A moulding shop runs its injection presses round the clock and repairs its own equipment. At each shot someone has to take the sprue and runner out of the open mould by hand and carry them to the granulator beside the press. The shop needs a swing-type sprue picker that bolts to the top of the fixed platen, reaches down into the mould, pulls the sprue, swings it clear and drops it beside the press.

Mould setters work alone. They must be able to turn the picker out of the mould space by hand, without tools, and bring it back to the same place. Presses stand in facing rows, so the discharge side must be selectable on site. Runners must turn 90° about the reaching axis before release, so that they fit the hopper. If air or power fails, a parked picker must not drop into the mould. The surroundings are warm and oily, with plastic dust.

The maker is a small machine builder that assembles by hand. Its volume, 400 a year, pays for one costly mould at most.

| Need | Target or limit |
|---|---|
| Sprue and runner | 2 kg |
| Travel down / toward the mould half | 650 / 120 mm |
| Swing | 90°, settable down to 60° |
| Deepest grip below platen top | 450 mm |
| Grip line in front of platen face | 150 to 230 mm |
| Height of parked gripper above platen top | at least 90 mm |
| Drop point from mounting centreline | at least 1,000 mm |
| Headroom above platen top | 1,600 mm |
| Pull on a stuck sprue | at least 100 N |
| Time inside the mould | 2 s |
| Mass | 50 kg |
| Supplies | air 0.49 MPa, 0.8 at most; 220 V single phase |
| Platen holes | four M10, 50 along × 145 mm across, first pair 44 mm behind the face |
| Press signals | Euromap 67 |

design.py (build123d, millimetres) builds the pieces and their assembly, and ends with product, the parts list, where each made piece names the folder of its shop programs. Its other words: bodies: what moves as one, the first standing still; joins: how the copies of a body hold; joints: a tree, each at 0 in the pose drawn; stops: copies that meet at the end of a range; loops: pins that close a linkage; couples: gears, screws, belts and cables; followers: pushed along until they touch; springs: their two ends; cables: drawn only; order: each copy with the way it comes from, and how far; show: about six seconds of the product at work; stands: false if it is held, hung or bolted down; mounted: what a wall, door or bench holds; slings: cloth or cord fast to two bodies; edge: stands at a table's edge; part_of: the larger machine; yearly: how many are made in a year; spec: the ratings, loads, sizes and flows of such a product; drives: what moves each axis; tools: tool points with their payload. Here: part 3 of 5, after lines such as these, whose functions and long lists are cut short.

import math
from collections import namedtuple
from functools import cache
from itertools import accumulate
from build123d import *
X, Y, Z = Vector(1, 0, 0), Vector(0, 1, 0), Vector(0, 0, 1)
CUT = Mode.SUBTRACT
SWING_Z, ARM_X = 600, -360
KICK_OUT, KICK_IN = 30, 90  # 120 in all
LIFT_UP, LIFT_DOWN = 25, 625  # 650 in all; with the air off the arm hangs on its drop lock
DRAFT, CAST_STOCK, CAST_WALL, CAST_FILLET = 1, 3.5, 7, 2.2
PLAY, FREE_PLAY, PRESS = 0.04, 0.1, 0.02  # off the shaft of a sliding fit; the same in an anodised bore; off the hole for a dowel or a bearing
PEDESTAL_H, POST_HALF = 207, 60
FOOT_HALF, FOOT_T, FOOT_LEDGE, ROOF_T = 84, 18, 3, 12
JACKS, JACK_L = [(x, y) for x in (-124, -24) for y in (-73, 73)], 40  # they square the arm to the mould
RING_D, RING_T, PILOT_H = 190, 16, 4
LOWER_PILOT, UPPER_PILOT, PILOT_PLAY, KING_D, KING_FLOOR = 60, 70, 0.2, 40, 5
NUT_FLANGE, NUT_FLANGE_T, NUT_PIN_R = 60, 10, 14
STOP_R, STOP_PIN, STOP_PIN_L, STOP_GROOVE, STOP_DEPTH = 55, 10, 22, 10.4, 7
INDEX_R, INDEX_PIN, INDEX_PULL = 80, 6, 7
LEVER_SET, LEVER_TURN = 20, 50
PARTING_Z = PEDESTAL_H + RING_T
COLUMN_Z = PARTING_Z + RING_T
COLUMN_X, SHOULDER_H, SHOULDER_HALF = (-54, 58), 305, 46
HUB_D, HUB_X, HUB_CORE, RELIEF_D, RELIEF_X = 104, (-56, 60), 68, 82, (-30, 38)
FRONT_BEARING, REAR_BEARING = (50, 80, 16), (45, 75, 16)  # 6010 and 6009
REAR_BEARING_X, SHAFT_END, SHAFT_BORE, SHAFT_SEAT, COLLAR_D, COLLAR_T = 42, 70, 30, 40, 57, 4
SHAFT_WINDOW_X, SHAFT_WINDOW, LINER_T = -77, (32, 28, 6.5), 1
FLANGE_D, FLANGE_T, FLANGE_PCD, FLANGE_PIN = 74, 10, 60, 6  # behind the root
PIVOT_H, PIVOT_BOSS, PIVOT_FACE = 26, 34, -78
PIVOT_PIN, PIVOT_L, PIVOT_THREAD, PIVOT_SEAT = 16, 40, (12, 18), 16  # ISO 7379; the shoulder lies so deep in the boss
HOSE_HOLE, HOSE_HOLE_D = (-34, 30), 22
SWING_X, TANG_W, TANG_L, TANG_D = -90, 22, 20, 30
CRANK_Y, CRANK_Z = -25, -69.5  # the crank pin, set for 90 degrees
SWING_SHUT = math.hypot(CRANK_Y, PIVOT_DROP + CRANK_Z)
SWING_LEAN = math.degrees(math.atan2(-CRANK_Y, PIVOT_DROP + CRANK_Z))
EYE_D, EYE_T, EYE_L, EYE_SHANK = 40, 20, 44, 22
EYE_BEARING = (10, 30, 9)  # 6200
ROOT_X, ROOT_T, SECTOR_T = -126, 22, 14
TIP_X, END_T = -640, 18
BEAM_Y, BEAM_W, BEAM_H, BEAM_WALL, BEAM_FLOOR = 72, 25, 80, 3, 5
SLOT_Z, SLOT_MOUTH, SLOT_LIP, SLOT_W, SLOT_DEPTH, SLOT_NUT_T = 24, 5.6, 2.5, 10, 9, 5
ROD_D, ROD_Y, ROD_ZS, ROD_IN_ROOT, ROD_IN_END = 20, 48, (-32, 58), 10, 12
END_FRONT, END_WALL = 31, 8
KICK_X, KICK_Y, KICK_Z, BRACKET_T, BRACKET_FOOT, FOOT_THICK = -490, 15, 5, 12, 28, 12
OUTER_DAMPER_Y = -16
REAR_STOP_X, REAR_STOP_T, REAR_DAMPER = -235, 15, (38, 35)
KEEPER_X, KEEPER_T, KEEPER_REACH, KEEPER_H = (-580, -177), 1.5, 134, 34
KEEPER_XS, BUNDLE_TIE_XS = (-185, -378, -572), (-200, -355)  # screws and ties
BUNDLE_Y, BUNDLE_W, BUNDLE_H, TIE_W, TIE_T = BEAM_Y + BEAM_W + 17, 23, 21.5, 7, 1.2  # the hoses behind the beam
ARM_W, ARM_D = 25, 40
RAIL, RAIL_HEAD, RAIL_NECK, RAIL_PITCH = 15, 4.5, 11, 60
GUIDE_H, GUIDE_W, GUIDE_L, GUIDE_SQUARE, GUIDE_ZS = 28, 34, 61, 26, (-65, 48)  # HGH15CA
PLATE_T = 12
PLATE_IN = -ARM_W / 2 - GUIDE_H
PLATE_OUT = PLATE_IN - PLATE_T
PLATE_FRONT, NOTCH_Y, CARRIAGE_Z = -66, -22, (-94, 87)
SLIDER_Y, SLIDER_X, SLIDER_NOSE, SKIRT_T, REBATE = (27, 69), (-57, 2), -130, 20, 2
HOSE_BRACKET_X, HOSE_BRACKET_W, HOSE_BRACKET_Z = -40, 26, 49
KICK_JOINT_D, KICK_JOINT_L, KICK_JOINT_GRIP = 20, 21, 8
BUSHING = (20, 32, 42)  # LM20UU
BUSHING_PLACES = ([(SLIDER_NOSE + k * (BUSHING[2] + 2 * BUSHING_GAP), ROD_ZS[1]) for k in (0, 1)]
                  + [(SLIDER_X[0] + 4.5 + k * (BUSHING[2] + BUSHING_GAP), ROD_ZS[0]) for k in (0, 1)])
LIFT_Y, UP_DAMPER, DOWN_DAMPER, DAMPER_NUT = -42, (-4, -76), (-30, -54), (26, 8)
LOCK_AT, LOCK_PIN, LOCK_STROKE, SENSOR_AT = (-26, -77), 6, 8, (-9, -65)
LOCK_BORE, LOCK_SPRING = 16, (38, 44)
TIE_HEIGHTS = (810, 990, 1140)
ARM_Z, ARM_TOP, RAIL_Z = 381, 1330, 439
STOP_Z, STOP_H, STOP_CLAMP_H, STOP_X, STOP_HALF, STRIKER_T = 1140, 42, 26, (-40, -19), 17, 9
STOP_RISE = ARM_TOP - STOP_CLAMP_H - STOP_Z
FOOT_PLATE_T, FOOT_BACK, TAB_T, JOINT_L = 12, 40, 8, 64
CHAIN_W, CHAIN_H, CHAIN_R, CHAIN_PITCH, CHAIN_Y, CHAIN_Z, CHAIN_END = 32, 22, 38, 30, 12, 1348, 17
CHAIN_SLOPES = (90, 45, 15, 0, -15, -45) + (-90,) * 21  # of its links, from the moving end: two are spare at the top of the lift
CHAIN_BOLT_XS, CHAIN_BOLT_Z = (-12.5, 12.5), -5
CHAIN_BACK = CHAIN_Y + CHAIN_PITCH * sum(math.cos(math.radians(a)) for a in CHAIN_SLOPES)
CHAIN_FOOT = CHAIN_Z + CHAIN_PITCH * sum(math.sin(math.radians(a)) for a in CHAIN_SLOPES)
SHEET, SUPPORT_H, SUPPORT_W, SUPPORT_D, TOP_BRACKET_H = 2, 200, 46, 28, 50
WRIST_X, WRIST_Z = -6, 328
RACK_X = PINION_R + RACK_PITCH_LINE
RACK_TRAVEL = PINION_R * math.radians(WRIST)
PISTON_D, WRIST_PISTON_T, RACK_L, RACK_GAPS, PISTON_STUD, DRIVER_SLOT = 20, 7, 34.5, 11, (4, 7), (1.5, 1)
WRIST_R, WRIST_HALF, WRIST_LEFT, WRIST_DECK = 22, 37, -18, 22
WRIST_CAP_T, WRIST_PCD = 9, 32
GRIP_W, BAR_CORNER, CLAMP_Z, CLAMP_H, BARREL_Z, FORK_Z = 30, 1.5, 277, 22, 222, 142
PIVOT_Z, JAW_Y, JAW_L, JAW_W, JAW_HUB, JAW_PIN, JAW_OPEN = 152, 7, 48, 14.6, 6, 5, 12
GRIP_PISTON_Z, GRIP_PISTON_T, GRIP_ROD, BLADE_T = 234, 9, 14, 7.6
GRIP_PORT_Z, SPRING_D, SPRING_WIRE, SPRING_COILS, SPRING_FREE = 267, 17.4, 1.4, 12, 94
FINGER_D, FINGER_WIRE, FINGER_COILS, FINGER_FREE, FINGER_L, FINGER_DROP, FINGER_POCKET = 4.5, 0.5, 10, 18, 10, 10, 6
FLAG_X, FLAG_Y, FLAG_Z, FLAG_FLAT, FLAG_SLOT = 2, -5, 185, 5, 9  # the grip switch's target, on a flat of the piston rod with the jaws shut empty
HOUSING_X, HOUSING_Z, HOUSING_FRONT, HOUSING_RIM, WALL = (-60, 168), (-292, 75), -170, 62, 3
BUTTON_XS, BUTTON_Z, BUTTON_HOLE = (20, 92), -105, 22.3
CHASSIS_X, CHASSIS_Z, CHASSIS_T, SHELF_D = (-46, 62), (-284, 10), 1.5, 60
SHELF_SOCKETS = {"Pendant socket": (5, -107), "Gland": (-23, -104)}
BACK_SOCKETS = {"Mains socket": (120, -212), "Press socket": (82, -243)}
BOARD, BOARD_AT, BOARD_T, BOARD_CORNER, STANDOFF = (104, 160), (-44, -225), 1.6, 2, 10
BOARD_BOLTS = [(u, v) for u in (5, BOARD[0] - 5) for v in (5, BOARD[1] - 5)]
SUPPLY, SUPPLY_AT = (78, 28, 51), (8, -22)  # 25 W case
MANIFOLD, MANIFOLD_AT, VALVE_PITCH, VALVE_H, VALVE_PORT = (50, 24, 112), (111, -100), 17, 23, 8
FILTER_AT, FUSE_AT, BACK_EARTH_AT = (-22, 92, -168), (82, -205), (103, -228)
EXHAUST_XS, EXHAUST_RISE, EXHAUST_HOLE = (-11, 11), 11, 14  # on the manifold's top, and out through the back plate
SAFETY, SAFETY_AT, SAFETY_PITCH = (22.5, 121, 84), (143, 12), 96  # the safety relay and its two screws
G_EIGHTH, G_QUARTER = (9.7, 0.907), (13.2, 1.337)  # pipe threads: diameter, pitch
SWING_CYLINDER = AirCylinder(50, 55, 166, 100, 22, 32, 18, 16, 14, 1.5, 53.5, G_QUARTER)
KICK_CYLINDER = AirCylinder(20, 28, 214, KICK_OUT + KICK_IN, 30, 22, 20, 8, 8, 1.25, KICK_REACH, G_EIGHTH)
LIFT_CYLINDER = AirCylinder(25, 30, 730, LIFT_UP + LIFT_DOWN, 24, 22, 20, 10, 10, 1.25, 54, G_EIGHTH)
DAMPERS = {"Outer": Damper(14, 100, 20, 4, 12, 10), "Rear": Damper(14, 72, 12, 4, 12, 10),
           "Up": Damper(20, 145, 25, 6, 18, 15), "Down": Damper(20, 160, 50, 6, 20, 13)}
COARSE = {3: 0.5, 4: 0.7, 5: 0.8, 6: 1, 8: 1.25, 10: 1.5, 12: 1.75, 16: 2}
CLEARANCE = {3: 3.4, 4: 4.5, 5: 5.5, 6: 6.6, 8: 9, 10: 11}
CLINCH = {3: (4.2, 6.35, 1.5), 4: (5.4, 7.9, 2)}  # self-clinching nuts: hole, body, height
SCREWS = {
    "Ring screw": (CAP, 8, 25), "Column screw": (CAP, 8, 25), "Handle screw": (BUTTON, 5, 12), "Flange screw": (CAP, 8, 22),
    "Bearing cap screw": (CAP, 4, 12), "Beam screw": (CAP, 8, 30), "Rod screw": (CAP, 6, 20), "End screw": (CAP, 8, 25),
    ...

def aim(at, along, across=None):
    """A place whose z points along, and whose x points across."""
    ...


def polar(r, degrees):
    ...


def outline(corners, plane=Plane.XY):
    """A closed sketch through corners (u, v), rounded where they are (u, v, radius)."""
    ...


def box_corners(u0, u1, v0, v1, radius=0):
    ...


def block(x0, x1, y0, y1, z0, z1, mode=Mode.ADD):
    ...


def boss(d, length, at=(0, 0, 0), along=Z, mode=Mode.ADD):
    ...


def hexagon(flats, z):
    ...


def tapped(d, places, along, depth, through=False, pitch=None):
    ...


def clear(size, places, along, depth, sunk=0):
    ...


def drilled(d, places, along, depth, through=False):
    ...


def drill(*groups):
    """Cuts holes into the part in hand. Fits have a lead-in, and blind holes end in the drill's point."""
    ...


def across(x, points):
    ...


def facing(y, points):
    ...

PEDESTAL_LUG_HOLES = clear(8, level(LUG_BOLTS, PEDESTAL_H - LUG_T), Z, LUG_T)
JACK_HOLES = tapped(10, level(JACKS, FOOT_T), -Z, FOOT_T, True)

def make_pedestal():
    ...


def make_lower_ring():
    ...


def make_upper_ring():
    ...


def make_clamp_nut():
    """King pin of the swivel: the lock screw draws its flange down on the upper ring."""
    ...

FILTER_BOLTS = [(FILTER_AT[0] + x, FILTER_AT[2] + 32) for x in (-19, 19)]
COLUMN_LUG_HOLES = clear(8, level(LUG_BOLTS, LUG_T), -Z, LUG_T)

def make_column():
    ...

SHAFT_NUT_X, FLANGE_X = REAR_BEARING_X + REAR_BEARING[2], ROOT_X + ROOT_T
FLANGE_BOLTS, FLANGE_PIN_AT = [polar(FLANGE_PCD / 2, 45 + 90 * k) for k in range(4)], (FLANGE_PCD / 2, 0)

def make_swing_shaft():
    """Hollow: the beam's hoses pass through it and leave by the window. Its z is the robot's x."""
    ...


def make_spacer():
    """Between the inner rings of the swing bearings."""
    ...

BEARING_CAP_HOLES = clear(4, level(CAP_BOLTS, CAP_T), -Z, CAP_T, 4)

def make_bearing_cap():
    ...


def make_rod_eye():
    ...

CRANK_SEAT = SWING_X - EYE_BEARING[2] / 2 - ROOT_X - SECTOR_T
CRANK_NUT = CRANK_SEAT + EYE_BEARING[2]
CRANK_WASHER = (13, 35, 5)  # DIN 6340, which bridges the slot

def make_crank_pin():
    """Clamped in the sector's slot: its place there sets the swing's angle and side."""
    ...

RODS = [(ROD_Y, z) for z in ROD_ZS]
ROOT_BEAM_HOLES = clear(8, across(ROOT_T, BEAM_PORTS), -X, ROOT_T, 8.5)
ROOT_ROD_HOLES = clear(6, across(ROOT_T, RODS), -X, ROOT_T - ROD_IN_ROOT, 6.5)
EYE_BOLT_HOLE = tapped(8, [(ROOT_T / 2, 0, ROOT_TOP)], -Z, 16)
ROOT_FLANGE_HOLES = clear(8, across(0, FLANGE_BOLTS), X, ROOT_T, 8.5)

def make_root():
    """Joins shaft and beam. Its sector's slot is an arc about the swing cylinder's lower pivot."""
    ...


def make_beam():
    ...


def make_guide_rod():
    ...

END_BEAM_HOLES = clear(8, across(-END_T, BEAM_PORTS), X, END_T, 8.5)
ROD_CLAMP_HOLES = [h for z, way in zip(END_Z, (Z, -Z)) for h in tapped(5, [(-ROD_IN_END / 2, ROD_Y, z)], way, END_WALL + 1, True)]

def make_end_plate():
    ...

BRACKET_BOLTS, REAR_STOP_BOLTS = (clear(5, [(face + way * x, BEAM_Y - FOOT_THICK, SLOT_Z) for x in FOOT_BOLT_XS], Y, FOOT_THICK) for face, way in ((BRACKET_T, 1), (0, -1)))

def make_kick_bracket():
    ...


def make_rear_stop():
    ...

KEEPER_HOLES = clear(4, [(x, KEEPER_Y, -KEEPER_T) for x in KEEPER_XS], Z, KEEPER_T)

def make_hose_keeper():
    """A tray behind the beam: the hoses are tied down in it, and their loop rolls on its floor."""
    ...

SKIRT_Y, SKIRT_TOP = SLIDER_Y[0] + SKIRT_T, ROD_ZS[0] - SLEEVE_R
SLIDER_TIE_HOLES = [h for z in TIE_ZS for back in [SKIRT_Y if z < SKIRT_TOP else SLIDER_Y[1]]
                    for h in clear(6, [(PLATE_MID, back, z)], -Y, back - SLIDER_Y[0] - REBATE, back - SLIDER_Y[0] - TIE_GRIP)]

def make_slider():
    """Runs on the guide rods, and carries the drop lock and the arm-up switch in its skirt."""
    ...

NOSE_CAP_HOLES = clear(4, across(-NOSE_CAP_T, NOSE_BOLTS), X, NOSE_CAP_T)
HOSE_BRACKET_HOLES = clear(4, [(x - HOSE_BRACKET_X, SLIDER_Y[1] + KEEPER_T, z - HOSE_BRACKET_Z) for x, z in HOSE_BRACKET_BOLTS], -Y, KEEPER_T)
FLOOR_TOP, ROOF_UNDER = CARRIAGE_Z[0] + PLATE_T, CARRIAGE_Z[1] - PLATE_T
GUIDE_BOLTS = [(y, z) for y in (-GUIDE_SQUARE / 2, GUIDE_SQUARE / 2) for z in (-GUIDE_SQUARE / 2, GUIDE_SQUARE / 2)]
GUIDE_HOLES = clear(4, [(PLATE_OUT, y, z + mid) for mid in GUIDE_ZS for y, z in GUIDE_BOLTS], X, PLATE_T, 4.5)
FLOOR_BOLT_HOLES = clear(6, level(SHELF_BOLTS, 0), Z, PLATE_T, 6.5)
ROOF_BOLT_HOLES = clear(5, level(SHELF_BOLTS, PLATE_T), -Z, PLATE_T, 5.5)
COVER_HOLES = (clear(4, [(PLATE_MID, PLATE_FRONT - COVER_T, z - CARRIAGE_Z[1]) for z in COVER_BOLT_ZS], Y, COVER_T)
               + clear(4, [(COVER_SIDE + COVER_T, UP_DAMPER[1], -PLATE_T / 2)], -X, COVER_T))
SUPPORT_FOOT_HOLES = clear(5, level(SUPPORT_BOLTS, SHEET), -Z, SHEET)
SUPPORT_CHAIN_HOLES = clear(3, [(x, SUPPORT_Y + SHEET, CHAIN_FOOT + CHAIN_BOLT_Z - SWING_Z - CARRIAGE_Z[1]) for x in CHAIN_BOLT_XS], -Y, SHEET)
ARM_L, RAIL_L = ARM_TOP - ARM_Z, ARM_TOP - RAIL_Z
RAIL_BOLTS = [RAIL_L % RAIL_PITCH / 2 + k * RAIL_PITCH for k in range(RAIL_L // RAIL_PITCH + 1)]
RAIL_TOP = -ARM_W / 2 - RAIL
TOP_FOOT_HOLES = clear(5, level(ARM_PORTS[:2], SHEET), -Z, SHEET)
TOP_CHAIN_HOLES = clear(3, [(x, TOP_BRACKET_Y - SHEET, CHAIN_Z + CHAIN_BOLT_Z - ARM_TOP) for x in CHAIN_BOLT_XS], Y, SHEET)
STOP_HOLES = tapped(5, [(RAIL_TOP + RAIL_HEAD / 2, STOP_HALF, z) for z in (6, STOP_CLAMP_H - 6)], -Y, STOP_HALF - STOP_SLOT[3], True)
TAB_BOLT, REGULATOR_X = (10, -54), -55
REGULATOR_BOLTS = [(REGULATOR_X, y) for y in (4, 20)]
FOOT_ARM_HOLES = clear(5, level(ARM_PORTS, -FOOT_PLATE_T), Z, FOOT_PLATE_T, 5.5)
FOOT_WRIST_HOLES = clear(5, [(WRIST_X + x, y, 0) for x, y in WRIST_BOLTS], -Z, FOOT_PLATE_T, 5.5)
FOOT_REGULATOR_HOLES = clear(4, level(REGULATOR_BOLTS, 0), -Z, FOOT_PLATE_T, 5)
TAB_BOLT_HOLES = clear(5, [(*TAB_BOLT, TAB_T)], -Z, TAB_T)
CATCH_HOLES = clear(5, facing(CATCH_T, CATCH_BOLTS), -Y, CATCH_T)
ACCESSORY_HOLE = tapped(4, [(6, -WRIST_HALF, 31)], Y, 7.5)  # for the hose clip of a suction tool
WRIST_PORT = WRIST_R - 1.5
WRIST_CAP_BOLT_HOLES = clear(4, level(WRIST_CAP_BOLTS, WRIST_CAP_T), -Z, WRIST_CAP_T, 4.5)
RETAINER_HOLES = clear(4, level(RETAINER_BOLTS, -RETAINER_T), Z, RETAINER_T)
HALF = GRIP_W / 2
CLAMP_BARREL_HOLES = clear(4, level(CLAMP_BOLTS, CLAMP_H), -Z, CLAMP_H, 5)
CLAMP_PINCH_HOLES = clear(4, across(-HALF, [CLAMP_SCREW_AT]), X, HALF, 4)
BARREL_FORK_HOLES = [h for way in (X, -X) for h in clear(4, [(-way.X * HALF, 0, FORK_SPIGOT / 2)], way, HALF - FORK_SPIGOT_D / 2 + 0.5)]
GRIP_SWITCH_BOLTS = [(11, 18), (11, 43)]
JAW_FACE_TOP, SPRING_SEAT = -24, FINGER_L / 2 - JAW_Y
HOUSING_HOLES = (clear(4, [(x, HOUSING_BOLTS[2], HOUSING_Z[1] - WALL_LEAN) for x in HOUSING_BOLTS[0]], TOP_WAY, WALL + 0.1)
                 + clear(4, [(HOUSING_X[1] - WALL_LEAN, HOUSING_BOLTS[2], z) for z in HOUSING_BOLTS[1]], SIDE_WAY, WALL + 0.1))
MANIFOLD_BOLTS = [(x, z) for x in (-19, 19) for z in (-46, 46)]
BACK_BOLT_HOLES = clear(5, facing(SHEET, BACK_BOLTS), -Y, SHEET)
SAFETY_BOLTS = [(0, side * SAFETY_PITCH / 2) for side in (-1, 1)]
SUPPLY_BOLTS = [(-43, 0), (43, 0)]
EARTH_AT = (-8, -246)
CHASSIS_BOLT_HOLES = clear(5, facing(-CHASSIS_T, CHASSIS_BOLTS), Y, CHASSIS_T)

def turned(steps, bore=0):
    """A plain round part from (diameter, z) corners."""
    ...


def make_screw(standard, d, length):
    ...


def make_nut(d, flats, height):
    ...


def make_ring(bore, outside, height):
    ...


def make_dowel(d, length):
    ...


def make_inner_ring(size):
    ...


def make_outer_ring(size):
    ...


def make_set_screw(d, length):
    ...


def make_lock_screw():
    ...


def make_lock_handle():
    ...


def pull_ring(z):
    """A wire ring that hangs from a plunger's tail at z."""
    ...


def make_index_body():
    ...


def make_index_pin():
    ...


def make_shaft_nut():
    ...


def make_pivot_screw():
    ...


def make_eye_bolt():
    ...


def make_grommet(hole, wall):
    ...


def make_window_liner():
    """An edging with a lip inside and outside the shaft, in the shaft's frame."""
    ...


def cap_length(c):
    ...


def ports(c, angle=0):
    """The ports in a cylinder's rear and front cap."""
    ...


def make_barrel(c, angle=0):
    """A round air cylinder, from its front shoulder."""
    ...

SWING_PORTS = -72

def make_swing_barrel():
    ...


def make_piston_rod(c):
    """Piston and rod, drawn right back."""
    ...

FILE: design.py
def make_damper(a):
    """A hydraulic shock absorber, from its front face, without its oil and return spring."""
    with BuildPart() as part:
        add(turned([(0.6 * a.d, -a.length - 8), (0.6 * a.d, -a.length), (a.d - 2, -a.length), (a.d, 1 - a.length), (a.d, -1), (a.d - 2, 0)]))
        add(turned([(a.rod + 3.1, -a.stroke - 12), (a.rod + 3.1, -8), (a.rod + 0.1, -8), (a.rod + 0.1, 0)]), mode=CUT)
    return part.part


def make_damper_rod(a):
    return turned([(a.rod + 3, -12), (a.rod + 3, -8), (a.rod, -8), (a.rod, a.stroke)])


def make_damper_cap(a):
    return turned([(a.cap_d, a.stroke), (a.cap_d, a.stroke + a.cap_h - 2), (a.cap_d - 4, a.stroke + a.cap_h)])


Elbow = namedtuple("Elbow", "thread pitch body hose high reach")
SWING_CONTROLLER, KICK_CONTROLLER, LIFT_CONTROLLER = Elbow(*G_QUARTER, 17, 6, 12, 23), Elbow(*G_EIGHTH, 14, 6, 11, 22), Elbow(*G_EIGHTH, 15, 8, 12, 24)
SMALL_CONTROLLER = Elbow(5, COARSE[5], 9, 4, 7, 16)
SUPPLY_ELBOW, EXHAUST_ELBOW = Elbow(*G_QUARTER, 16, 8, 12, 20), Elbow(*G_EIGHTH, 14, 8, EXHAUST_RISE, 22)
LOCK_BANJO, BANJO_H = Elbow(*G_EIGHTH, 15, 4, 4.5, 17), 10


@cache
def make_elbow(e, needle=True):
    """A banjo push-in elbow; with a needle it is a speed controller, or with a button a release valve. The hose enters along -x."""
    top = e.high + e.body / 2 + 1
    knob = [(0.45 * e.body, top), (0.45 * e.body, top + 0.55 * e.body), (0.65 * e.body, top + 0.55 * e.body), (0.65 * e.body, top + 0.9 * e.body)] * needle
    with BuildPart() as part:
        add(turned([(e.thread, -4.5), (e.thread, 0), (e.body, 0), (e.body, top), *knob]))
        boss(e.hose + 4.5, e.reach, (0, 0, e.high), X)
        boss(e.hose + 0.1, e.reach - e.body / 2, (e.reach, 0, e.high), -X, CUT)
        boss(0.45 * e.hose, e.reach, (-1, 0, e.high), X, CUT)
        boss(0.55 * e.hose, e.high + 6.5, (0, 0, -4.5), Z, CUT)
    return part.part


BANJO_PORT = tapped(LOCK_BANJO.thread, [(0, 0, BANJO_H)], -Z, 5.5, True, LOCK_BANJO.pitch)


def make_lock_feed():
    """A stacking banjo between the lift cylinder's lower port and its speed controller: the drop lock gets the air that carries the arm."""
    e = LOCK_BANJO
    with BuildPart() as part:
        add(turned([(e.thread, -4.5), (e.thread, 0), (e.body, 0), (e.body, BANJO_H)]))
        boss(e.hose + 4.5, e.reach, (0, 0, e.high), X)
        boss(e.hose + 0.1, e.reach - e.body / 2, (e.reach, 0, e.high), -X, CUT)
        boss(0.45 * e.hose, e.reach, (0, 0, e.high), X, CUT)
        boss(0.55 * LIFT_CONTROLLER.hose, BANJO_H + 4.5, (0, 0, -4.5), Z, CUT)
        drill(BANJO_PORT)
    return part.part


def make_port_plug():
    return turned([(4.1, -10), (4.1, 0), (7, 0), (7, 9)])


def make_silencer():
    """Its stem plugs into an elbow, and its porous body stands outside the housing."""
    stem = EXHAUST_ELBOW.hose + 0.1
    with BuildPart() as part:
        add(turned([(stem, -14), (stem, 0), (13, 0), (13, 30), (11, 32)]))
        boss(6, 42, (0, 0, -14), mode=CUT)
    return part.part


REED_H, REED_W, REED_L, SWING_TUBE = 8.5, 9, 20, SWING_CYLINDER.outside - 1
REED_R = (SWING_TUBE + REED_H) / 2


def make_reed_switch():
    with BuildPart() as part:
        extrude(outline(box_corners(0, REED_H, -REED_W / 2, REED_W / 2, 1.5)), REED_L / 2, both=True)
    return part.part


def make_band(tube):
    """Draws a reed switch on a barrel."""
    with BuildPart() as part:
        for grow, mode in ((0.5, Mode.ADD), (0, CUT)):
            with BuildSketch():
                Circle(tube / 2 + grow)
                with Locations(*[(tube / 2 + REED_H - 1.5, side * (REED_W / 2 - 1.5)) for side in (-1, 1)]):
                    Circle(1.5 + grow)
                make_hull()
            extrude(amount=4, both=True, mode=mode)
    return part.part


def make_slot_nut():
    with BuildPart() as part:
        block(-5, 5, -4.5, 4.5, 0, SLOT_NUT_T)
        boss(5, SLOT_NUT_T, mode=CUT)
    return part.part


def make_bushing():
    with BuildPart() as part:
        add(turned([(BUSHING[1] - 1, 0), (BUSHING[1] - 0.02, 0.5), (BUSHING[1] - 0.02, BUSHING[2] - 0.5), (BUSHING[1] - 1, BUSHING[2])], BUSHING[0] + PLAY))
    return part.part


def make_circlip(inside, groove, thickness):
    with BuildPart() as part:
        add(make_ring(inside, groove, thickness))
        block(0, groove, -3, 3, 0, thickness, CUT)
    return part.part


def rail_section(play):
    half, neck, groove = RAIL / 2 + play, RAIL_NECK / 2 + play, RAIL_TOP + RAIL_HEAD + play
    side = [(RAIL_TOP - play, half), (groove, half), (groove, neck), (groove + 5 - 2 * play, neck), (groove + 5 - 2 * play, half), (-ARM_W / 2, half)]
    return outline(side + [(x, -y) for x, y in side[::-1]])


RAIL_HOLES = clear(4, [(RAIL_TOP, 0, z) for z in RAIL_BOLTS], X, RAIL, 5.3)
GUIDE_BLOCK_HOLES = tapped(4, across(PLATE_IN, GUIDE_BOLTS), X, 5.5, True)


def make_rail():
    with BuildPart() as part:
        extrude(rail_section(0), RAIL_L)
        drill(RAIL_HOLES)
    return part.part


def make_guide_block():
    with BuildPart() as part:
        block(PLATE_IN, PLATE_IN + 23.7, -GUIDE_W / 2, GUIDE_W / 2, -20, 20)
        block(PLATE_IN + 0.5, PLATE_IN + 23.7, 0.5 - GUIDE_W / 2, GUIDE_W / 2 - 0.5, -GUIDE_L / 2, GUIDE_L / 2)
        extrude(rail_section(0.05), GUIDE_L, both=True, mode=CUT)
        drill(GUIDE_BLOCK_HOLES)
    return part.part


JOINT_HOLE = tapped(LIFT_CYLINDER.thread, [(0, 0, JOINT_L)], -Z, 17, True, LIFT_CYLINDER.pitch)


def make_floating_joint():
    with BuildPart() as part:
        add(turned([(6.5, -19), (8, -18), (8, 0), (20, 0), (20, JOINT_L - 22), (16, JOINT_L - 20), (16, JOINT_L - 16)]))
        extrude(hexagon(17, JOINT_L), -16)
        drill(JOINT_HOLE)
    return part.part


KICK_JOINT_HOLE = tapped(KICK_CYLINDER.thread, [(0, 0, KICK_JOINT_L)], -Z, KICK_JOINT_GRIP + 2, True)


def make_kick_joint():
    """A short floating joint, which keeps the guide rods' sag off the cylinder's rod."""
    d = KICK_CYLINDER.thread
    with BuildPart() as part:
        add(turned([(d - 1.5, -10), (d, -9), (d, 0), (KICK_JOINT_D, 0), (KICK_JOINT_D, KICK_JOINT_L - 8), (12, KICK_JOINT_L - 7), (12, KICK_JOINT_L - 5)]))
        extrude(hexagon(13, KICK_JOINT_L), -5)
        drill(KICK_JOINT_HOLE)
    return part.part


LOCK_D, LOCK_L, LOCK_FLATS, LOCK_TIP = 22, 34, 20, SKIRT_Y - ARM_D / 2 - 1
LOCK_PISTON = (-16, -11)  # with the pin shut
LOCK_PORT = tapped(5, [(LOCK_FLATS / 2, 0, -7)], -X, 5.5, True)


def make_lock_barrel():
    guide, rear, front = LOCK_PIN + 0.1, LOCK_PISTON[0] - LOCK_STROKE, LOCK_PISTON[1]
    with BuildPart() as part:
        add(turned([(LOCK_D, -LOCK_L), (LOCK_D, 0), (12, 0), (12, SKIRT_T - 2)]))
        for side in (-1, 1):
            block(side * LOCK_FLATS / 2, side * LOCK_D, -LOCK_D, LOCK_D, -12, 0, CUT)
        add(turned([(guide, -LOCK_L), (guide, rear), (LOCK_BORE, rear), (LOCK_BORE, front), (guide, front), (guide, SKIRT_T)]), mode=CUT)
        boss(2, 5, LOCK_PORT[0].at - X * 5.3, -Z, CUT)
        drill(LOCK_PORT)
    return part.part


def make_lock_pin():
    rear, front = LOCK_PISTON
    with BuildPart() as part:
        add(turned([(LOCK_PIN, -LOCK_L - 8), (LOCK_PIN, rear), (LOCK_BORE - 0.1, rear), (LOCK_BORE - 0.1, front), (LOCK_PIN, front), (LOCK_PIN, LOCK_TIP - 0.5), (LOCK_PIN - 1, LOCK_TIP)]))
        pull_ring(-LOCK_L - 7)
    return part.part


SENSOR_L = 40


def make_proximity_switch():
    return turned([(8, 0), (8, SENSOR_L - 5), (6, SENSOR_L - 5), (6, SENSOR_L)])


TIE_LOOP = LIFT_CONTROLLER.hose / 2 + 0.3
TIE_HOSE = LIFT_CYLINDER.outside / 2 - 0.5 + TIE_LOOP


def make_tie():
    """Round the lift cylinder and its hose."""
    tube = LIFT_CYLINDER.outside / 2 - 0.5
    with BuildPart() as part:
        for grow, mode in ((TIE_T, Mode.ADD), (0, CUT)):
            with BuildSketch():
                Circle(tube + grow)
                with Locations((TIE_HOSE, 0)):
                    Circle(TIE_LOOP + grow)
                make_hull()
            extrude(amount=TIE_W / 2, both=True, mode=mode)
        block(TIE_HOSE + TIE_LOOP + 0.5, TIE_HOSE + TIE_LOOP + 5.5, -3, 3, -4.5, 4.5)
    return part.part


def make_bundle_tie():
    """Through two slots in a sheet whose face lies at z = 0, and round the hoses on it."""
    half = BUNDLE_W / 2
    with BuildPart() as part:
        for grow, mode in ((TIE_T, Mode.ADD), (0, CUT)):
            low, high = -KEEPER_T - grow, BUNDLE_H + 1 + grow
            extrude(outline([(-half - grow, low, 0.5 + grow), (half + grow, low, 0.5 + grow), (half + grow, high, 5 + grow), (-half - grow, high, 5 + grow)], Plane.YZ), TIE_W / 2, both=True, mode=mode)
        block(-4.5, 4.5, -half - TIE_T - 3, -half - 0.5, 8, 14)
    return part.part


def make_gripper_tie():
    with BuildPart() as part:
        extrude(outline(box_corners(-HALF - 1, HALF + 5.5, -HALF - 1, HALF + 1, 3)), 4)
        extrude(outline(box_corners(-HALF, HALF + 4.5, -HALF, HALF, BAR_CORNER)), 4, mode=CUT)
        block(-HALF - 7, -HALF - 0.5, -2.5, 2.5, 0, 4)
    return part.part


CHAIN_HOLES = tapped(3, [(x, -CHAIN_H / 2, CHAIN_BOLT_Z) for x in CHAIN_BOLT_XS], Y, 9, True)


def make_chain_end():
    with BuildPart() as part:
        block(-CHAIN_W / 2, CHAIN_W / 2, -CHAIN_H / 2, CHAIN_H / 2, -CHAIN_END, 0)
        block(-9, 9, 3 - CHAIN_H / 2, CHAIN_H / 2 - 3, -CHAIN_END, 0, CUT)
        drill(CHAIN_HOLES)
    return part.part


CHAIN_PINS = list(accumulate((Vector(polar(CHAIN_PITCH, slope)) for slope in CHAIN_SLOPES), initial=Vector(CHAIN_Y, 0)))


def make_chain():
    """Energy chain, from its moving end: side plates and cross bars."""
    pins = CHAIN_PINS
    links = [Location((a + b) / 2, math.degrees(math.atan2(b.Y - a.Y, b.X - a.X))) for a, b in zip(pins, pins[1:])]
    half, high = CHAIN_W / 2, CHAIN_H / 2
    with BuildSketch() as plates:
        with Locations(*links):
            Rectangle(CHAIN_PITCH, CHAIN_H - 5)
        with Locations(*pins):
            Circle(high - 0.2)
    with BuildSketch() as bars:
        with Locations(*links):
            with GridLocations(0, CHAIN_H - 4.5, 1, 2):
                Rectangle(21, 2.5)
    with BuildPart() as part:
        for side in (-1, 1):
            extrude(Plane.YZ.offset(side * half) * plates.sketch, 3, dir=-side * X)
        extrude(Plane.YZ * bars.sketch, half, both=True)
        for y, z in ((CHAIN_Y, 0), (CHAIN_BACK, CHAIN_FOOT - CHAIN_Z)):
            block(-half, half, y - high, y + high, z - CHAIN_END, z, CUT)
    return part.part


REGULATOR_Y, REGULATOR_H = 12, 34

REGULATOR_HOLES = tapped(4, [(0, y - REGULATOR_Y, 0) for x, y in REGULATOR_BOLTS], -Z, 7, True)


def make_regulator():
    """Sets the jaws' force."""
    with BuildPart() as part:
        extrude(outline(box_corners(-10, 10, -14, 14, 2)), -REGULATOR_H + 6)
        boss(10, 6, (0, 0, -REGULATOR_H))
        boss(14, 9, (0, -14, -16), -Y)
        drill(REGULATOR_HOLES, drilled(4.1, [(0, 14, -16)], -Y, 9), drilled(4.1, [(0, 0, -REGULATOR_H)], Z, 9))
    return part.part


GRIP_SWITCH_X, GRIP_SWITCH_T, GRIP_SWITCH_SET = (-2, 14), 6, 3  # its slots let it slide so far up and down
GRIP_SWITCH_SPOT = FLAG_Z - FORK_Z + 6
GRIP_SWITCH_TOP = GRIP_SWITCH_SPOT + 5
GRIP_SWITCH_HOLES = clear(3, facing(-HALF - GRIP_SWITCH_T, GRIP_SWITCH_BOLTS), Y, GRIP_SWITCH_T)


def make_grip_switch():
    """Its sensing spot lies over the fork's slot, 1 from the flag's head. It is on only while a sprue of 3 to 8 keeps the piston
    2.5 to 9.5 short of its end: jaws that shut empty, or that stay open, read as a miss."""
    with BuildPart() as part:
        with BuildSketch(Plane.XZ.offset(HALF)):
            add(outline(box_corners(*GRIP_SWITCH_X, 10, GRIP_SWITCH_TOP, 1.5)))
            with Locations(*GRIP_SWITCH_BOLTS):
                SlotCenterToCenter(2 * GRIP_SWITCH_SET, CLEARANCE[3], rotation=90, mode=CUT)
        extrude(amount=GRIP_SWITCH_T)
    return part.part


VALVE_ZS = [VALVE_PITCH * k for k in range(-2, 3)]  # swing, kick, lift, wrist, grip
VALVE_BOLTS = [(-19, -4), (19, 4)]
COIL_X, VALVE_MOUTH = 38, VALVE_H + 9
MANIFOLD_BOLT_HOLES = clear(4, facing(-MANIFOLD[1], MANIFOLD_BOLTS), Y, MANIFOLD[1])
EXHAUST_PORTS = tapped(G_EIGHTH[0], [(x, -MANIFOLD[1] / 2, MANIFOLD[2] / 2) for x in EXHAUST_XS], -Z, 6, True, G_EIGHTH[1])
INLET_PORT = tapped(G_QUARTER[0], [(0, -MANIFOLD[1] / 2, -MANIFOLD[2] / 2)], Z, 6, True, G_QUARTER[1])
GALLERIES = [h for port in INLET_PORT + EXHAUST_PORTS for h in drilled(6, [port.at], port.along, MANIFOLD[2] / 2 + VALVE_ZS[-1] + 5)]
MANIFOLD_HOLES = (MANIFOLD_BOLT_HOLES + EXHAUST_PORTS + INLET_PORT
                  + tapped(3, [(x, -MANIFOLD[1], z + at) for at in VALVE_ZS for x, z in VALVE_BOLTS], Y, 8, True))
VALVE_HOLES = clear(3, facing(-VALVE_H, VALVE_BOLTS), Y, VALVE_H)


def make_manifold():
    with BuildPart() as part:
        block(-MANIFOLD[0] / 2, MANIFOLD[0] / 2, -MANIFOLD[1], 0, -MANIFOLD[2] / 2, MANIFOLD[2] / 2)
        drill(MANIFOLD_HOLES, GALLERIES, drilled(4, [(g.at.X, -MANIFOLD[1], z) for g in GALLERIES for z in VALVE_ZS], Y, MANIFOLD[1] / 2, True))
    return part.part


def make_valve(hose):
    with BuildPart() as part:
        block(-25, 25, -VALVE_H, 0, -7.5, 7.5)
        for side in (1, -1):
            block(side * 25, side * 49, 1 - VALVE_H, -2, -7, 7)
            block(side * (COIL_X - 4), side * (COIL_X + 4), -VALVE_MOUTH, 1 - VALVE_H, -4, 4)
        for x in (-VALVE_PORT, VALVE_PORT):
            boss(hose + 5, VALVE_MOUTH - VALVE_H, (x, -VALVE_H, 0), -Y)
        drill(VALVE_HOLES, drilled(hose + 0.1, facing(-VALVE_MOUTH, [(-VALVE_PORT, 0), (VALVE_PORT, 0)]), Y, 11))
    return part.part


CHECK_L, CHECK_BLEEDS = 20, {"Swing": 0.6, "Lift": 0.8}


def make_check(hose):
    """A double pilot check with a bleed past each seat, whose two stems plug into a valve."""
    mouths = [(-VALVE_PORT, 0), (VALVE_PORT, 0)]
    with BuildPart() as part:
        block(-15, 15, -VALVE_MOUTH - CHECK_L, -VALVE_MOUTH, -7.5, 7.5)
        for at in facing(-VALVE_MOUTH, mouths):
            boss(hose + 0.1, 10, at, Y)
        drill(drilled(hose + 0.1, facing(-VALVE_MOUTH - CHECK_L, mouths), Y, 11))
    return part.part


SAFETY_LUG = 3
SAFETY_HOLES = clear(4, facing(-SAFETY_LUG, SAFETY_BOLTS), Y, SAFETY_LUG)


def make_safety_relay():
    """Its terminals lie on the two steps of its front."""
    w, d, h = SAFETY
    with BuildPart() as part:
        block(-w / 2, w / 2, 20 - d, 0, -h / 2, h / 2)
        block(-w / 2, w / 2, -d, 0, 16 - h / 2, h / 2 - 16)
        block(-6, 6, -SAFETY_LUG, 0, -SAFETY_PITCH / 2 - 5, SAFETY_PITCH / 2 + 5)
        drill(SAFETY_HOLES)
    return part.part


FILTER_HOLES = clear(5, [(x - FILTER_AT[0], POST_HALF + 2 - FILTER_AT[1], z - FILTER_AT[2]) for x, z in FILTER_BOLTS], -Y, 2)


DUMP_X, DUMP_TOP, FILTER_OUT = 40, 46, 70


def make_filter():
    """Filter-regulator with bracket, gauge and pressure switch, then the dump valve with its coil and silencer; two 8 mm push-in ports."""
    wall = POST_HALF - FILTER_AT[1]
    with BuildPart() as part:
        extrude(outline(box_corners(-20, 20, -20, 20, 4), Plane.XY.offset(-18)), 36)
        add(turned([(8, -92), (8, -82), (26, -78), (34, -66), (34, -18), (26, -18), (26, 38), (28, 38), (26, 66)]))
        block(-25, 25, wall, wall + 2, 10, 40)
        block(-12, 12, wall, -18, 10, 14)
        boss(38, 18, (0, 20, 0), Y)
        boss(15, 34 + FILTER_OUT, (-34, 0, 0), X)
        extrude(outline(box_corners(DUMP_X - 18, DUMP_X + 18, -18, 18, 4), Plane.XY.offset(-18)), 36)
        block(DUMP_X - 11, DUMP_X + 11, -11, 11, 18, DUMP_TOP)
        boss(16, 26, (DUMP_X, 0, -18), -Z)
        drill(FILTER_HOLES, drilled(8.1, [(FILTER_OUT, 0, 0)], -X, 12), drilled(8.1, [(-34, 0, 0)], X, 12))
    return part.part


SUPPLY_EAR = 4.5
SUPPLY_HOLES = clear(3, facing(-SUPPLY_EAR, SUPPLY_BOLTS), Y, SUPPLY_EAR)


def make_supply():
    w, d, h = SUPPLY
    with BuildPart() as part:
        block(-w / 2, w / 2, -d, 0, -h / 2, h / 2)
        block(w / 2 - 14, w / 2, -d, -16, -h / 2, h / 2, CUT)
        block(-w / 2 - 8, w / 2 + 8, -SUPPLY_EAR, 0, -6, 6)
        drill(SUPPLY_HOLES)
    return part.part


PLUG_H, PLUG_PITCH = 9.8, 2.5
PLUG_NAMES = {2: "Two-pole plug", 3: "Three-pole plug", 4: "Four-pole plug", 8: "Eight-pole plug", 10: "Ten-pole plug", 12: "Twelve-pole plug", 14: "Fourteen-pole plug"}
AXES = ["Swing", "Kick", "Lift", "Wrist", "Grip"]
PLUGS = {**{name: (3, 96, 17 + 13 * k, 90) for k, name in enumerate(AXES)}, "Air": (4, 96, 83.5, 90), "Swing home": (2, 96, 96, 90), "Swing end": (2, 96, 105.5, 90),
         "Gripped": (3, 96, 116.5, 90), "Arm up": (3, 96, 128.5, 90), "Lock": (2, 96, 140, 90), "Power": (2, 84, 152, 0), "Stop": (8, 61, 28, 90), "Safety": (10, 70, 30, 90),
         "Pendant": (14, 32, 7, 0), "Press stop": (12, 71, 7, 0), "Press": (10, 16, 54, 0)}  # poles, place, turn


@cache
def make_plug(poles):
    """A keyed XH header with its plug."""
    with BuildPart() as part:
        block(-poles * PLUG_PITCH / 2 - 1.2, poles * PLUG_PITCH / 2 + 1.2, -2.9, 2.9, 0, 7)
        block(-poles * PLUG_PITCH / 2 - 0.3, poles * PLUG_PITCH / 2 + 0.3, -2, 2, 7, PLUG_H)
        block(-0.6, 0.6, 2, 2.9, 7, PLUG_H)
    return part.part


BUTTON_L, BUTTON_PLUG = 36, 8


def make_button(head):
    """A 22 mm panel switch with a keyed plug on its tail; head is its outline in front of the panel."""
    with BuildPart() as part:
        add(turned([(19, -BUTTON_L), (19, -12), (22, -12), (22, 0), *head]))
        block(-7, 7, -4, 4, -BUTTON_L - BUTTON_PLUG, -BUTTON_L)
        block(-1, 1, 4, 5.5, -BUTTON_L - BUTTON_PLUG, -BUTTON_L)
    return part.part


STOP_HEAD = [(29, 0), (29, 5), (22, 5), (22, 9), (38, 9), (38, 14), (30, 18), (14, 20)]
POWER_HEAD = [(30, 0), (30, 5), (27, 8), (24, 8), (23, 11)]
SOCKET_TAIL = 11


def make_socket():
    with BuildPart() as part:
        add(turned([(15, -28), (15, -22), (19, -22), (19, -6), (21, -6), (21, 0), (16, 0), (16, 8), (12, 8), (12, SOCKET_TAIL)]))
        boss(12, 10, (0, 0, -28), mode=CUT)
    return part.part


def make_gland():
    with BuildPart() as part:
        add(turned([(12, -8), (12, 5.5), (16.7, 5.5), (16.7, 17), (12, 22)], 5))
        extrude(hexagon(15, 0), 3.5)
        boss(5, 4, mode=CUT)
    return part.part


def make_clinch_nut(d):
    hole, body, high = CLINCH[d]
    return turned([(hole, -0.9), (hole, 0), (body, 0), (body, high)], d)


FUSE_L = 38


def make_fuse_holder():
    return turned([(10, -FUSE_L), (10, -12), (12, -12), (12, 0), (15.5, 0), (15.5, 3), (12, 3), (11, 9)])


def make_stud():
    return turned([(4, 0), (4, 10)])


# ---------------------------------------------------------------- Places

def heads(place, holes, lift=0):
    """Where the screw heads of these holes bear."""
    return [place * aim(h.at + h.along * (h.sunk - lift), -h.along) for h in holes]


def in_port(place, port, outlet):
    """A fitting in a port; outlet is the way its hose leaves, in the port's own piece."""
    return place * aim(port.at, -port.along, outlet)


def point(place, *at):
    return (place * Pos(*at)).position


FLOOR = Location()
LOWER = Pos(0, 0, PEDESTAL_H)
COLUMN = Pos(0, 0, COLUMN_Z)
AXIS = Pos(0, 0, SWING_Z)
LEVER = Pos(0, 0, PEDESTAL_H - PILOT_H - 3) * Rot(0, 0, LEVER_SET)
INDEX = LOWER * Pos(0, -INDEX_R, 0)
SHAFT = aim((0, 0, SWING_Z), X, Y)
BEARING_CAP_AT = aim((HUB_X[0], 0, SWING_Z), -X, Y)
PIVOT = Pos(SWING_X, 0, COLUMN_Z + PIVOT_H) * Rot(SWING_LEAN, 0, 0)
SWING_AT = PIVOT * Pos(0, 0, TANG_L + SWING_CYLINDER.length)
EYE = PIVOT * Pos(0, 0, SWING_SHUT)
CRANK = aim((ROOT_X + SECTOR_T, CRANK_Y, SWING_Z + CRANK_Z), X, Y)
SWING_CONTROLLERS = [in_port(SWING_AT, port, way) for port, way in zip(ports(SWING_CYLINDER, SWING_PORTS), (Z, -Z))]
PISTON_HOME = TANG_L + cap_length(SWING_CYLINDER) + SWING_CYLINDER.piston / 2
REEDS = [PIVOT * Pos(0, 0, PISTON_HOME + z) * Rot(0, 0, -130) for z in (0, SWING_CYLINDER.stroke)]  # over the piston's magnet at each end

ROOT, TIP = AXIS * Pos(ROOT_X, 0, 0), AXIS * Pos(TIP_X, 0, 0)
BRACKET, REAR_STOP = AXIS * Pos(KICK_X, 0, 0), AXIS * Pos(REAR_STOP_X, 0, 0)
KICK_AT = aim((KICK_X, KICK_Y, SWING_Z + KICK_Z), X, Z)
KICK_CONTROLLERS = [in_port(KICK_AT, port, -Z) for port in ports(KICK_CYLINDER)]
KEEPER = AXIS * Pos(0, 0, -BEAM_H / 2)

CARRIAGE = AXIS * Pos(ARM_X, 0, 0)
CARRIAGE_FLOOR, ROOF, CARRIAGE_TOP = CARRIAGE * Pos(0, 0, CARRIAGE_Z[0]), CARRIAGE * Pos(0, 0, ROOF_UNDER), CARRIAGE * Pos(0, 0, CARRIAGE_Z[1])
LIFT_AT = aim((ARM_X, LIFT_Y, SWING_Z + FLOOR_TOP), -Z, X)
LOCK_FEED = in_port(LIFT_AT, ports(LIFT_CYLINDER)[1], -Y)
LIFT_CONTROLLERS = [in_port(LIFT_AT, ports(LIFT_CYLINDER)[0], Z), in_port(LOCK_FEED, BANJO_PORT[0], Y)]
LOCK = CARRIAGE * aim((LOCK_AT[0], SKIRT_Y, LOCK_AT[1]), -Y, -Z)
LOCK_ELBOW = in_port(LOCK, LOCK_PORT[0], Y)
LOCK_REED = LOCK * Pos(0, 0, sum(LOCK_PISTON) / 2 - LOCK_STROKE) * Rot(0, 0, 180)  # over the piston's magnet with the pin drawn back
SENSOR = CARRIAGE * aim((SENSOR_AT[0], SLIDER_Y[0], SENSOR_AT[1]), Y)
TIES = [Pos(ARM_X, LIFT_Y, z) for z in TIE_HEIGHTS]
NOSE, HOSE_BRACKET = CARRIAGE * Pos(SLIDER_NOSE, 0, 0), CARRIAGE * Pos(HOSE_BRACKET_X, 0, HOSE_BRACKET_Z)
BUNDLE_TIES = [KEEPER * Pos(x, BUNDLE_Y, 0) for x in BUNDLE_TIE_XS] + [HOSE_BRACKET * Pos(0, BUNDLE_Y, 0) * Rot(0, 180, 0)]
KICK_JOINT = CARRIAGE * aim((PLATE_OUT, KICK_Y, KICK_Z), -X)

ARM, TOP, DEPTH_STOP, CHAIN = (Pos(ARM_X, 0, z) for z in (ARM_Z, ARM_TOP, STOP_Z, CHAIN_Z))
CATCH = ARM * Pos(0, ARM_D / 2, 0)
REGULATOR = ARM * Pos(REGULATOR_X, REGULATOR_Y, -FOOT_PLATE_T)
GRIP_X = ARM_X + WRIST_X
WRIST_AT, CLAMP, BARREL, FORK, GRIP_PISTON_AT = (Pos(GRIP_X, 0, z) for z in (WRIST_Z, CLAMP_Z, BARREL_Z, FORK_Z, GRIP_PISTON_Z))
RACK_AT = WRIST_AT * aim((RACK_X, -RACK_TRAVEL / 2, 0), Y, -X)
WRIST_PISTONS = [RACK_AT * aim(way * RACK_L / 2, way, X) for way in (-Z, Z)]
WRIST_CAPS = [WRIST_AT * aim((RACK_X, way.Y * WRIST_HALF, 0), way, X) for way in (-Y, Y)]
WRIST_CONTROLLERS = [WRIST_AT * aim((RACK_X + WRIST_PORT, side * (WRIST_HALF + WRIST_CAP_T / 2), 0), X, Z) for side in (-1, 1)]
GRIP_ELBOW = aim((GRIP_X + HALF, 0, GRIP_PORT_Z), X, Y)  # its button frees the jaws
JAWS = [Pos(GRIP_X, 0, PIVOT_Z) * Rot(0, 0, turn) * Pos(0, JAW_Y, 0) for turn in (0, 180)]
FINGER_ENDS = [point(jaw, 0, SPRING_SEAT, -FINGER_DROP) for jaw in JAWS]


def damper_place(name, struck, along, gap):
    """An absorber whose cap is right in when the face now at struck has come gap nearer."""
    return aim(Vector(struck) - along * (gap + DAMPERS[name].cap_h), along)


DAMPER_AT = {
    "Outer": damper_place("Outer", (ARM_X + PLATE_OUT, OUTER_DAMPER_Y, SWING_Z + KICK_Z), X, KICK_OUT),
    "Rear": damper_place("Rear", (ARM_X + SLIDER_X[1], REAR_DAMPER[0], SWING_Z + REAR_DAMPER[1]), -X, KICK_IN),
    "Up": damper_place("Up", (ARM_X + UP_DAMPER[0], UP_DAMPER[1], ARM_Z + TAB_T), -Z, LIFT_UP),
    "Down": damper_place("Down", (ARM_X + DOWN_DAMPER[0], DOWN_DAMPER[1], STOP_Z + STOP_RISE + STOP_H - STRIKER_T), Z, LIFT_DOWN)}

CHASSIS, BACK_PLATE = AXIS * Pos(0, -POST_HALF, 0), AXIS * Pos(0, POST_HALF, 0)
MANIFOLD_PLACE = BACK_PLATE * Pos(MANIFOLD_AT[0], 0, MANIFOLD_AT[1])
VALVES = [MANIFOLD_PLACE * Pos(0, -MANIFOLD[1], z) for z in VALVE_ZS]
INLET_ELBOW = in_port(MANIFOLD_PLACE, INLET_PORT[0], Y)
EXHAUSTS = [in_port(MANIFOLD_PLACE, port, Y) for port in EXHAUST_PORTS]
SAFETY_PLACE = BACK_PLATE * Pos(SAFETY_AT[0], 0, SAFETY_AT[1])
FILTER, FUSE = AXIS * Pos(*FILTER_AT), BACK_PLATE * aim((FUSE_AT[0], SHEET, FUSE_AT[1]), Y)
SUPPLY_PLACE = CHASSIS * Pos(SUPPLY_AT[0], -CHASSIS_T, SUPPLY_AT[1])
BOARD_PLACE = CHASSIS * aim((BOARD_AT[0], -STANDOFF, BOARD_AT[1]), -Y, X)
PLUG_AT = {name: BOARD_PLACE * Pos(u, v, BOARD_T) * Rot(0, 0, turn) for name, (poles, u, v, turn) in PLUGS.items()}
SOCKET_AT = ({name: AXIS * Pos(x, y, CHASSIS_Z[0]) for name, (x, y) in SHELF_SOCKETS.items()}
             | {name: BACK_PLATE * aim((x, SHEET, z), -Y) for name, (x, z) in BACK_SOCKETS.items()})
EARTHS = [CHASSIS * aim((EARTH_AT[0], 0, EARTH_AT[1]), -Y), BACK_PLATE * aim((BACK_EARTH_AT[0], SHEET, BACK_EARTH_AT[1]), -Y)]
BUTTONS = [AXIS * aim((x, HOUSING_FRONT, BUTTON_Z), -Y, X) for x in BUTTON_XS]

SCREW_PLACES = {
    "Ring screw": heads(FLOOR, PEDESTAL_LUG_HOLES),
    "Column screw": heads(COLUMN, COLUMN_LUG_HOLES),
    "Handle screw": [LEVER * aim((0, 0, -34), -Z)],
    "Bearing cap screw": heads(BEARING_CAP_AT, BEARING_CAP_HOLES),
    "Flange screw": heads(ROOT, ROOT_FLANGE_HOLES),
    "Beam screw": heads(ROOT, ROOT_BEAM_HOLES),
    "Rod screw": heads(ROOT, ROOT_ROD_HOLES),
    "End screw": heads(TIP, END_BEAM_HOLES),
    "Rod clamp screw": heads(TIP, ROD_CLAMP_HOLES, SCREWS["Rod clamp screw"][2] - END_WALL),
    "Bracket screw": heads(BRACKET, BRACKET_BOLTS),
    "Rear stop screw": heads(REAR_STOP, REAR_STOP_BOLTS),
    "Keeper screw": heads(KEEPER, KEEPER_HOLES),
    "Nose cap screw": heads(NOSE, NOSE_CAP_HOLES),
    "Hose bracket screw": heads(HOSE_BRACKET, HOSE_BRACKET_HOLES),
    "Side plate screw": heads(CARRIAGE, SLIDER_TIE_HOLES),
    "Guide screw": heads(CARRIAGE, GUIDE_HOLES),
    "Floor screw": heads(CARRIAGE_FLOOR, FLOOR_BOLT_HOLES),
    "Roof screw": heads(ROOF, ROOF_BOLT_HOLES),
    "Cover screw": heads(CARRIAGE_TOP, COVER_HOLES),
    "Support screw": heads(CARRIAGE_TOP, SUPPORT_FOOT_HOLES),
    "Chain screw": heads(CARRIAGE_TOP, SUPPORT_CHAIN_HOLES) + heads(TOP, TOP_CHAIN_HOLES),
    "Rail screw": heads(Pos(ARM_X, 0, RAIL_Z), RAIL_HOLES),
    "Foot screw": heads(ARM, FOOT_ARM_HOLES),
    "Top screw": heads(TOP, TOP_FOOT_HOLES),
    "Stop screw": heads(DEPTH_STOP, STOP_HOLES, SCREWS["Stop screw"][2] - STOP_HALF + RAIL / 2),
    "Tab screw": heads(ARM, TAB_BOLT_HOLES),
    "Catch screw": heads(CATCH, CATCH_HOLES),
    "Regulator screw": heads(ARM, FOOT_REGULATOR_HOLES),
    "Wrist screw": heads(ARM, FOOT_WRIST_HOLES),
    "Wrist cap screw": [p for c in WRIST_CAPS for p in heads(c, WRIST_CAP_BOLT_HOLES)],
    "Retainer screw": heads(WRIST_AT * Pos(0, 0, -WRIST_R), RETAINER_HOLES),
    "Clamp screw": heads(CLAMP, CLAMP_PINCH_HOLES),
    "Barrel screw": heads(CLAMP, CLAMP_BARREL_HOLES),
    "Fork screw": heads(BARREL, BARREL_FORK_HOLES),
    "Accessory screw": heads(WRIST_AT, ACCESSORY_HOLE),
    "Grip switch screw": heads(FORK, GRIP_SWITCH_HOLES),
    "Back plate screw": heads(BACK_PLATE, BACK_BOLT_HOLES),
    "Chassis screw": heads(CHASSIS, CHASSIS_BOLT_HOLES),
    "Manifold screw": heads(MANIFOLD_PLACE, MANIFOLD_BOLT_HOLES),
    "Valve screw": [p for v in VALVES for p in heads(v, VALVE_HOLES)],
    "Safety relay screw": heads(SAFETY_PLACE, SAFETY_HOLES),
    "Filter screw": heads(FILTER, FILTER_HOLES),
    "Supply screw": heads(SUPPLY_PLACE, SUPPLY_HOLES),
    "Board screw": [BOARD_PLACE * Pos(u, v, BOARD_T) for u, v in BOARD_BOLTS],
    "Housing screw": heads(AXIS, HOUSING_HOLES),
}


def copies(piece, places):
    return [place * piece for place in places]


def screws(name):
    return copies(make_screw(*SCREWS[name]), SCREW_PLACES[name])


def plugs(poles):
    return copies(make_plug(poles), [PLUG_AT[name] for name in PLUGS if PLUGS[name][0] == poles])


if __name__ == "__main__":
    assembly = Compound(children=[
        FLOOR * make_pedestal(),  # Pedestal-1
        *copies(make_set_screw(10, JACK_L), heads(FLOOR, JACK_HOLES, JACK_L - FOOT_T)),  # Jack screw
        *copies(make_nut(10, 16, 8.4), heads(FLOOR, JACK_HOLES)),  # Jack nut
        LOWER * make_lower_ring(),  # Lower ring-1
        LOWER * Pos(0, STOP_R, 0) * make_dowel(STOP_PIN, STOP_PIN_L),  # Swivel stop pin-1
        LOWER * Pos(NUT_PIN_R, 0, KING_FLOOR - 5) * make_dowel(5, 12),  # Nut pin-1
        LOWER * Pos(0, 0, KING_FLOOR + 1) * make_clamp_nut(),  # Clamp nut-1
        LEVER * make_ring(17, 30, 3),  # Lock washer-1
        LEVER * make_lock_screw(),  # Lock screw-1
        LEVER * make_lock_handle(),  # Lock handle-1
        INDEX * make_index_body(),  # Index body-1
        INDEX * make_index_pin(),  # Index pin-1
        Pos(0, 0, PARTING_Z) * make_upper_ring(),  # Upper ring-1
        COLUMN * make_column(),  # Column-1
        COLUMN * aim((COLUMN_X[0] + 0.5, *HOSE_HOLE), X) * make_grommet(HOSE_HOLE_D, CAST_WALL),  # Grommet-1
        SHAFT * make_swing_shaft(),  # Swing shaft-1
        SHAFT * Pos(0, 0, SHAFT_WINDOW_X) * make_window_liner(),  # Window liner-1
        SHAFT * Pos(0, 0, HUB_X[0]) * make_inner_ring(FRONT_BEARING),  # Front inner ring-1
        SHAFT * Pos(0, 0, HUB_X[0]) * make_outer_ring(FRONT_BEARING),  # Front outer ring-1
        SHAFT * Pos(0, 0, HUB_X[0] + FRONT_BEARING[2]) * make_spacer(),  # Spacer-1
        SHAFT * Pos(0, 0, REAR_BEARING_X) * make_inner_ring(REAR_BEARING),  # Rear inner ring-1
        SHAFT * Pos(0, 0, REAR_BEARING_X) * make_outer_ring(REAR_BEARING),  # Rear outer ring-1
        SHAFT * Pos(0, 0, SHAFT_NUT_X) * make_shaft_nut(),  # Shaft nut-1
        SHAFT * Pos(*FLANGE_PIN_AT, FLANGE_X - 8) * make_dowel(FLANGE_PIN, 16),  # Flange pin-1
        BEARING_CAP_AT * make_bearing_cap(),  # Bearing cap-1
        aim((PIVOT_FACE + PIVOT_SEAT, 0, COLUMN_Z + PIVOT_H), -X) * make_pivot_screw(),  # Pivot screw-1
        SWING_AT * make_swing_barrel(),  # Swing barrel-1
        SWING_AT * make_piston_rod(SWING_CYLINDER),  # Swing rod-1
        *copies(make_reed_switch(), [reed * Pos(SWING_TUBE / 2, 0, 0) for reed in REEDS] + [LOCK_REED * Pos(LOCK_D / 2, 0, 0)]),  # Reed switch
        *copies(make_band(SWING_TUBE), REEDS),  # Switch band
        *copies(make_elbow(SWING_CONTROLLER), SWING_CONTROLLERS),  # Swing speed controller
        EYE * Pos(0, 0, -EYE_L - 7) * make_nut(14, 21, 7),  # Swing rod nut-1
        EYE * make_rod_eye(),  # Rod eye-1
        CRANK * Pos(0, 0, CRANK_SEAT) * make_inner_ring(EYE_BEARING),  # Eye inner ring-1
        CRANK * Pos(0, 0, CRANK_SEAT) * make_outer_ring(EYE_BEARING),  # Eye outer ring-1
        CRANK * make_crank_pin(),  # Crank pin-1
        CRANK * Pos(0, 0, CRANK_NUT) * make_nut(10, 16, 5),  # Eye nut-1
        CRANK * Pos(0, 0, -SECTOR_T - CRANK_WASHER[2]) * make_ring(*CRANK_WASHER),  # Crank washer-1
        CRANK * Pos(0, 0, -SECTOR_T - CRANK_WASHER[2] - 10.8) * make_nut(12, 18, 10.8),  # Crank nut-1
        ROOT * make_root(),  # Root-1
        ROOT * Pos(EYE_BOLT_HOLE[0].at) * make_eye_bolt(),  # Eye bolt-1
        TIP * make_beam(),  # Beam-1
        *copies(make_guide_rod(), [TIP * aim((-ROD_IN_END, y, z), X) for y, z in RODS]),  # Guide rod

        TIP * make_end_plate(),  # End plate-1
        *copies(make_slot_nut(), [p * aim(h.at + Y * (FOOT_THICK + SLOT_LIP), Y, X) for p, bolts in ((REAR_STOP, REAR_STOP_BOLTS), (BRACKET, BRACKET_BOLTS)) for h in bolts]),  # Slot nut
        BRACKET * make_kick_bracket(),  # Kick bracket-1
        REAR_STOP * make_rear_stop(),  # Rear stop-1
        KEEPER * make_hose_keeper(),  # Hose keeper-1
        *copies(make_bundle_tie(), BUNDLE_TIES),  # Bundle tie
        KICK_AT * make_barrel(KICK_CYLINDER),  # Kick barrel-1
        KICK_AT * Pos(0, 0, KICK_OUT) * make_piston_rod(KICK_CYLINDER),  # Kick rod-1
        *copies(make_elbow(KICK_CONTROLLER), KICK_CONTROLLERS),  # Kick speed controller
        *copies(make_nut(KICK_CYLINDER.nose, 30, 7), [KICK_AT * Pos(0, 0, BRACKET_T), LIFT_AT * Pos(0, 0, PLATE_T)]),  # Nose nut
        KICK_JOINT * make_kick_joint(),  # Kick joint-1
        KICK_JOINT * Pos(0, 0, KICK_JOINT_L) * make_nut(8, 13, 4),  # Kick nut-1
        DAMPER_AT["Outer"] * make_damper(DAMPERS["Outer"]),  # Outer absorber-1
        DAMPER_AT["Outer"] * make_damper_rod(DAMPERS["Outer"]),  # Outer plunger-1
        DAMPER_AT["Outer"] * make_damper_cap(DAMPERS["Outer"]),  # Outer cap-1
        DAMPER_AT["Rear"] * make_damper(DAMPERS["Rear"]),  # Rear absorber-1
        DAMPER_AT["Rear"] * make_damper_rod(DAMPERS["Rear"]),  # Rear plunger-1
        DAMPER_AT["Rear"] * make_damper_cap(DAMPERS["Rear"]),  # Rear cap-1
        *copies(make_nut(14, 21, 7), [BRACKET * aim((0, OUTER_DAMPER_Y, KICK_Z), -X, Z), REAR_STOP * aim((REAR_STOP_T, *REAR_DAMPER), X, Y)]),  # Kick absorber nut
        CARRIAGE * make_slider(),  # Slider-1
        *copies(make_bushing(), [CARRIAGE * aim((x, ROD_Y, z), X) for x, z in BUSHING_PLACES]),  # Ball bushing
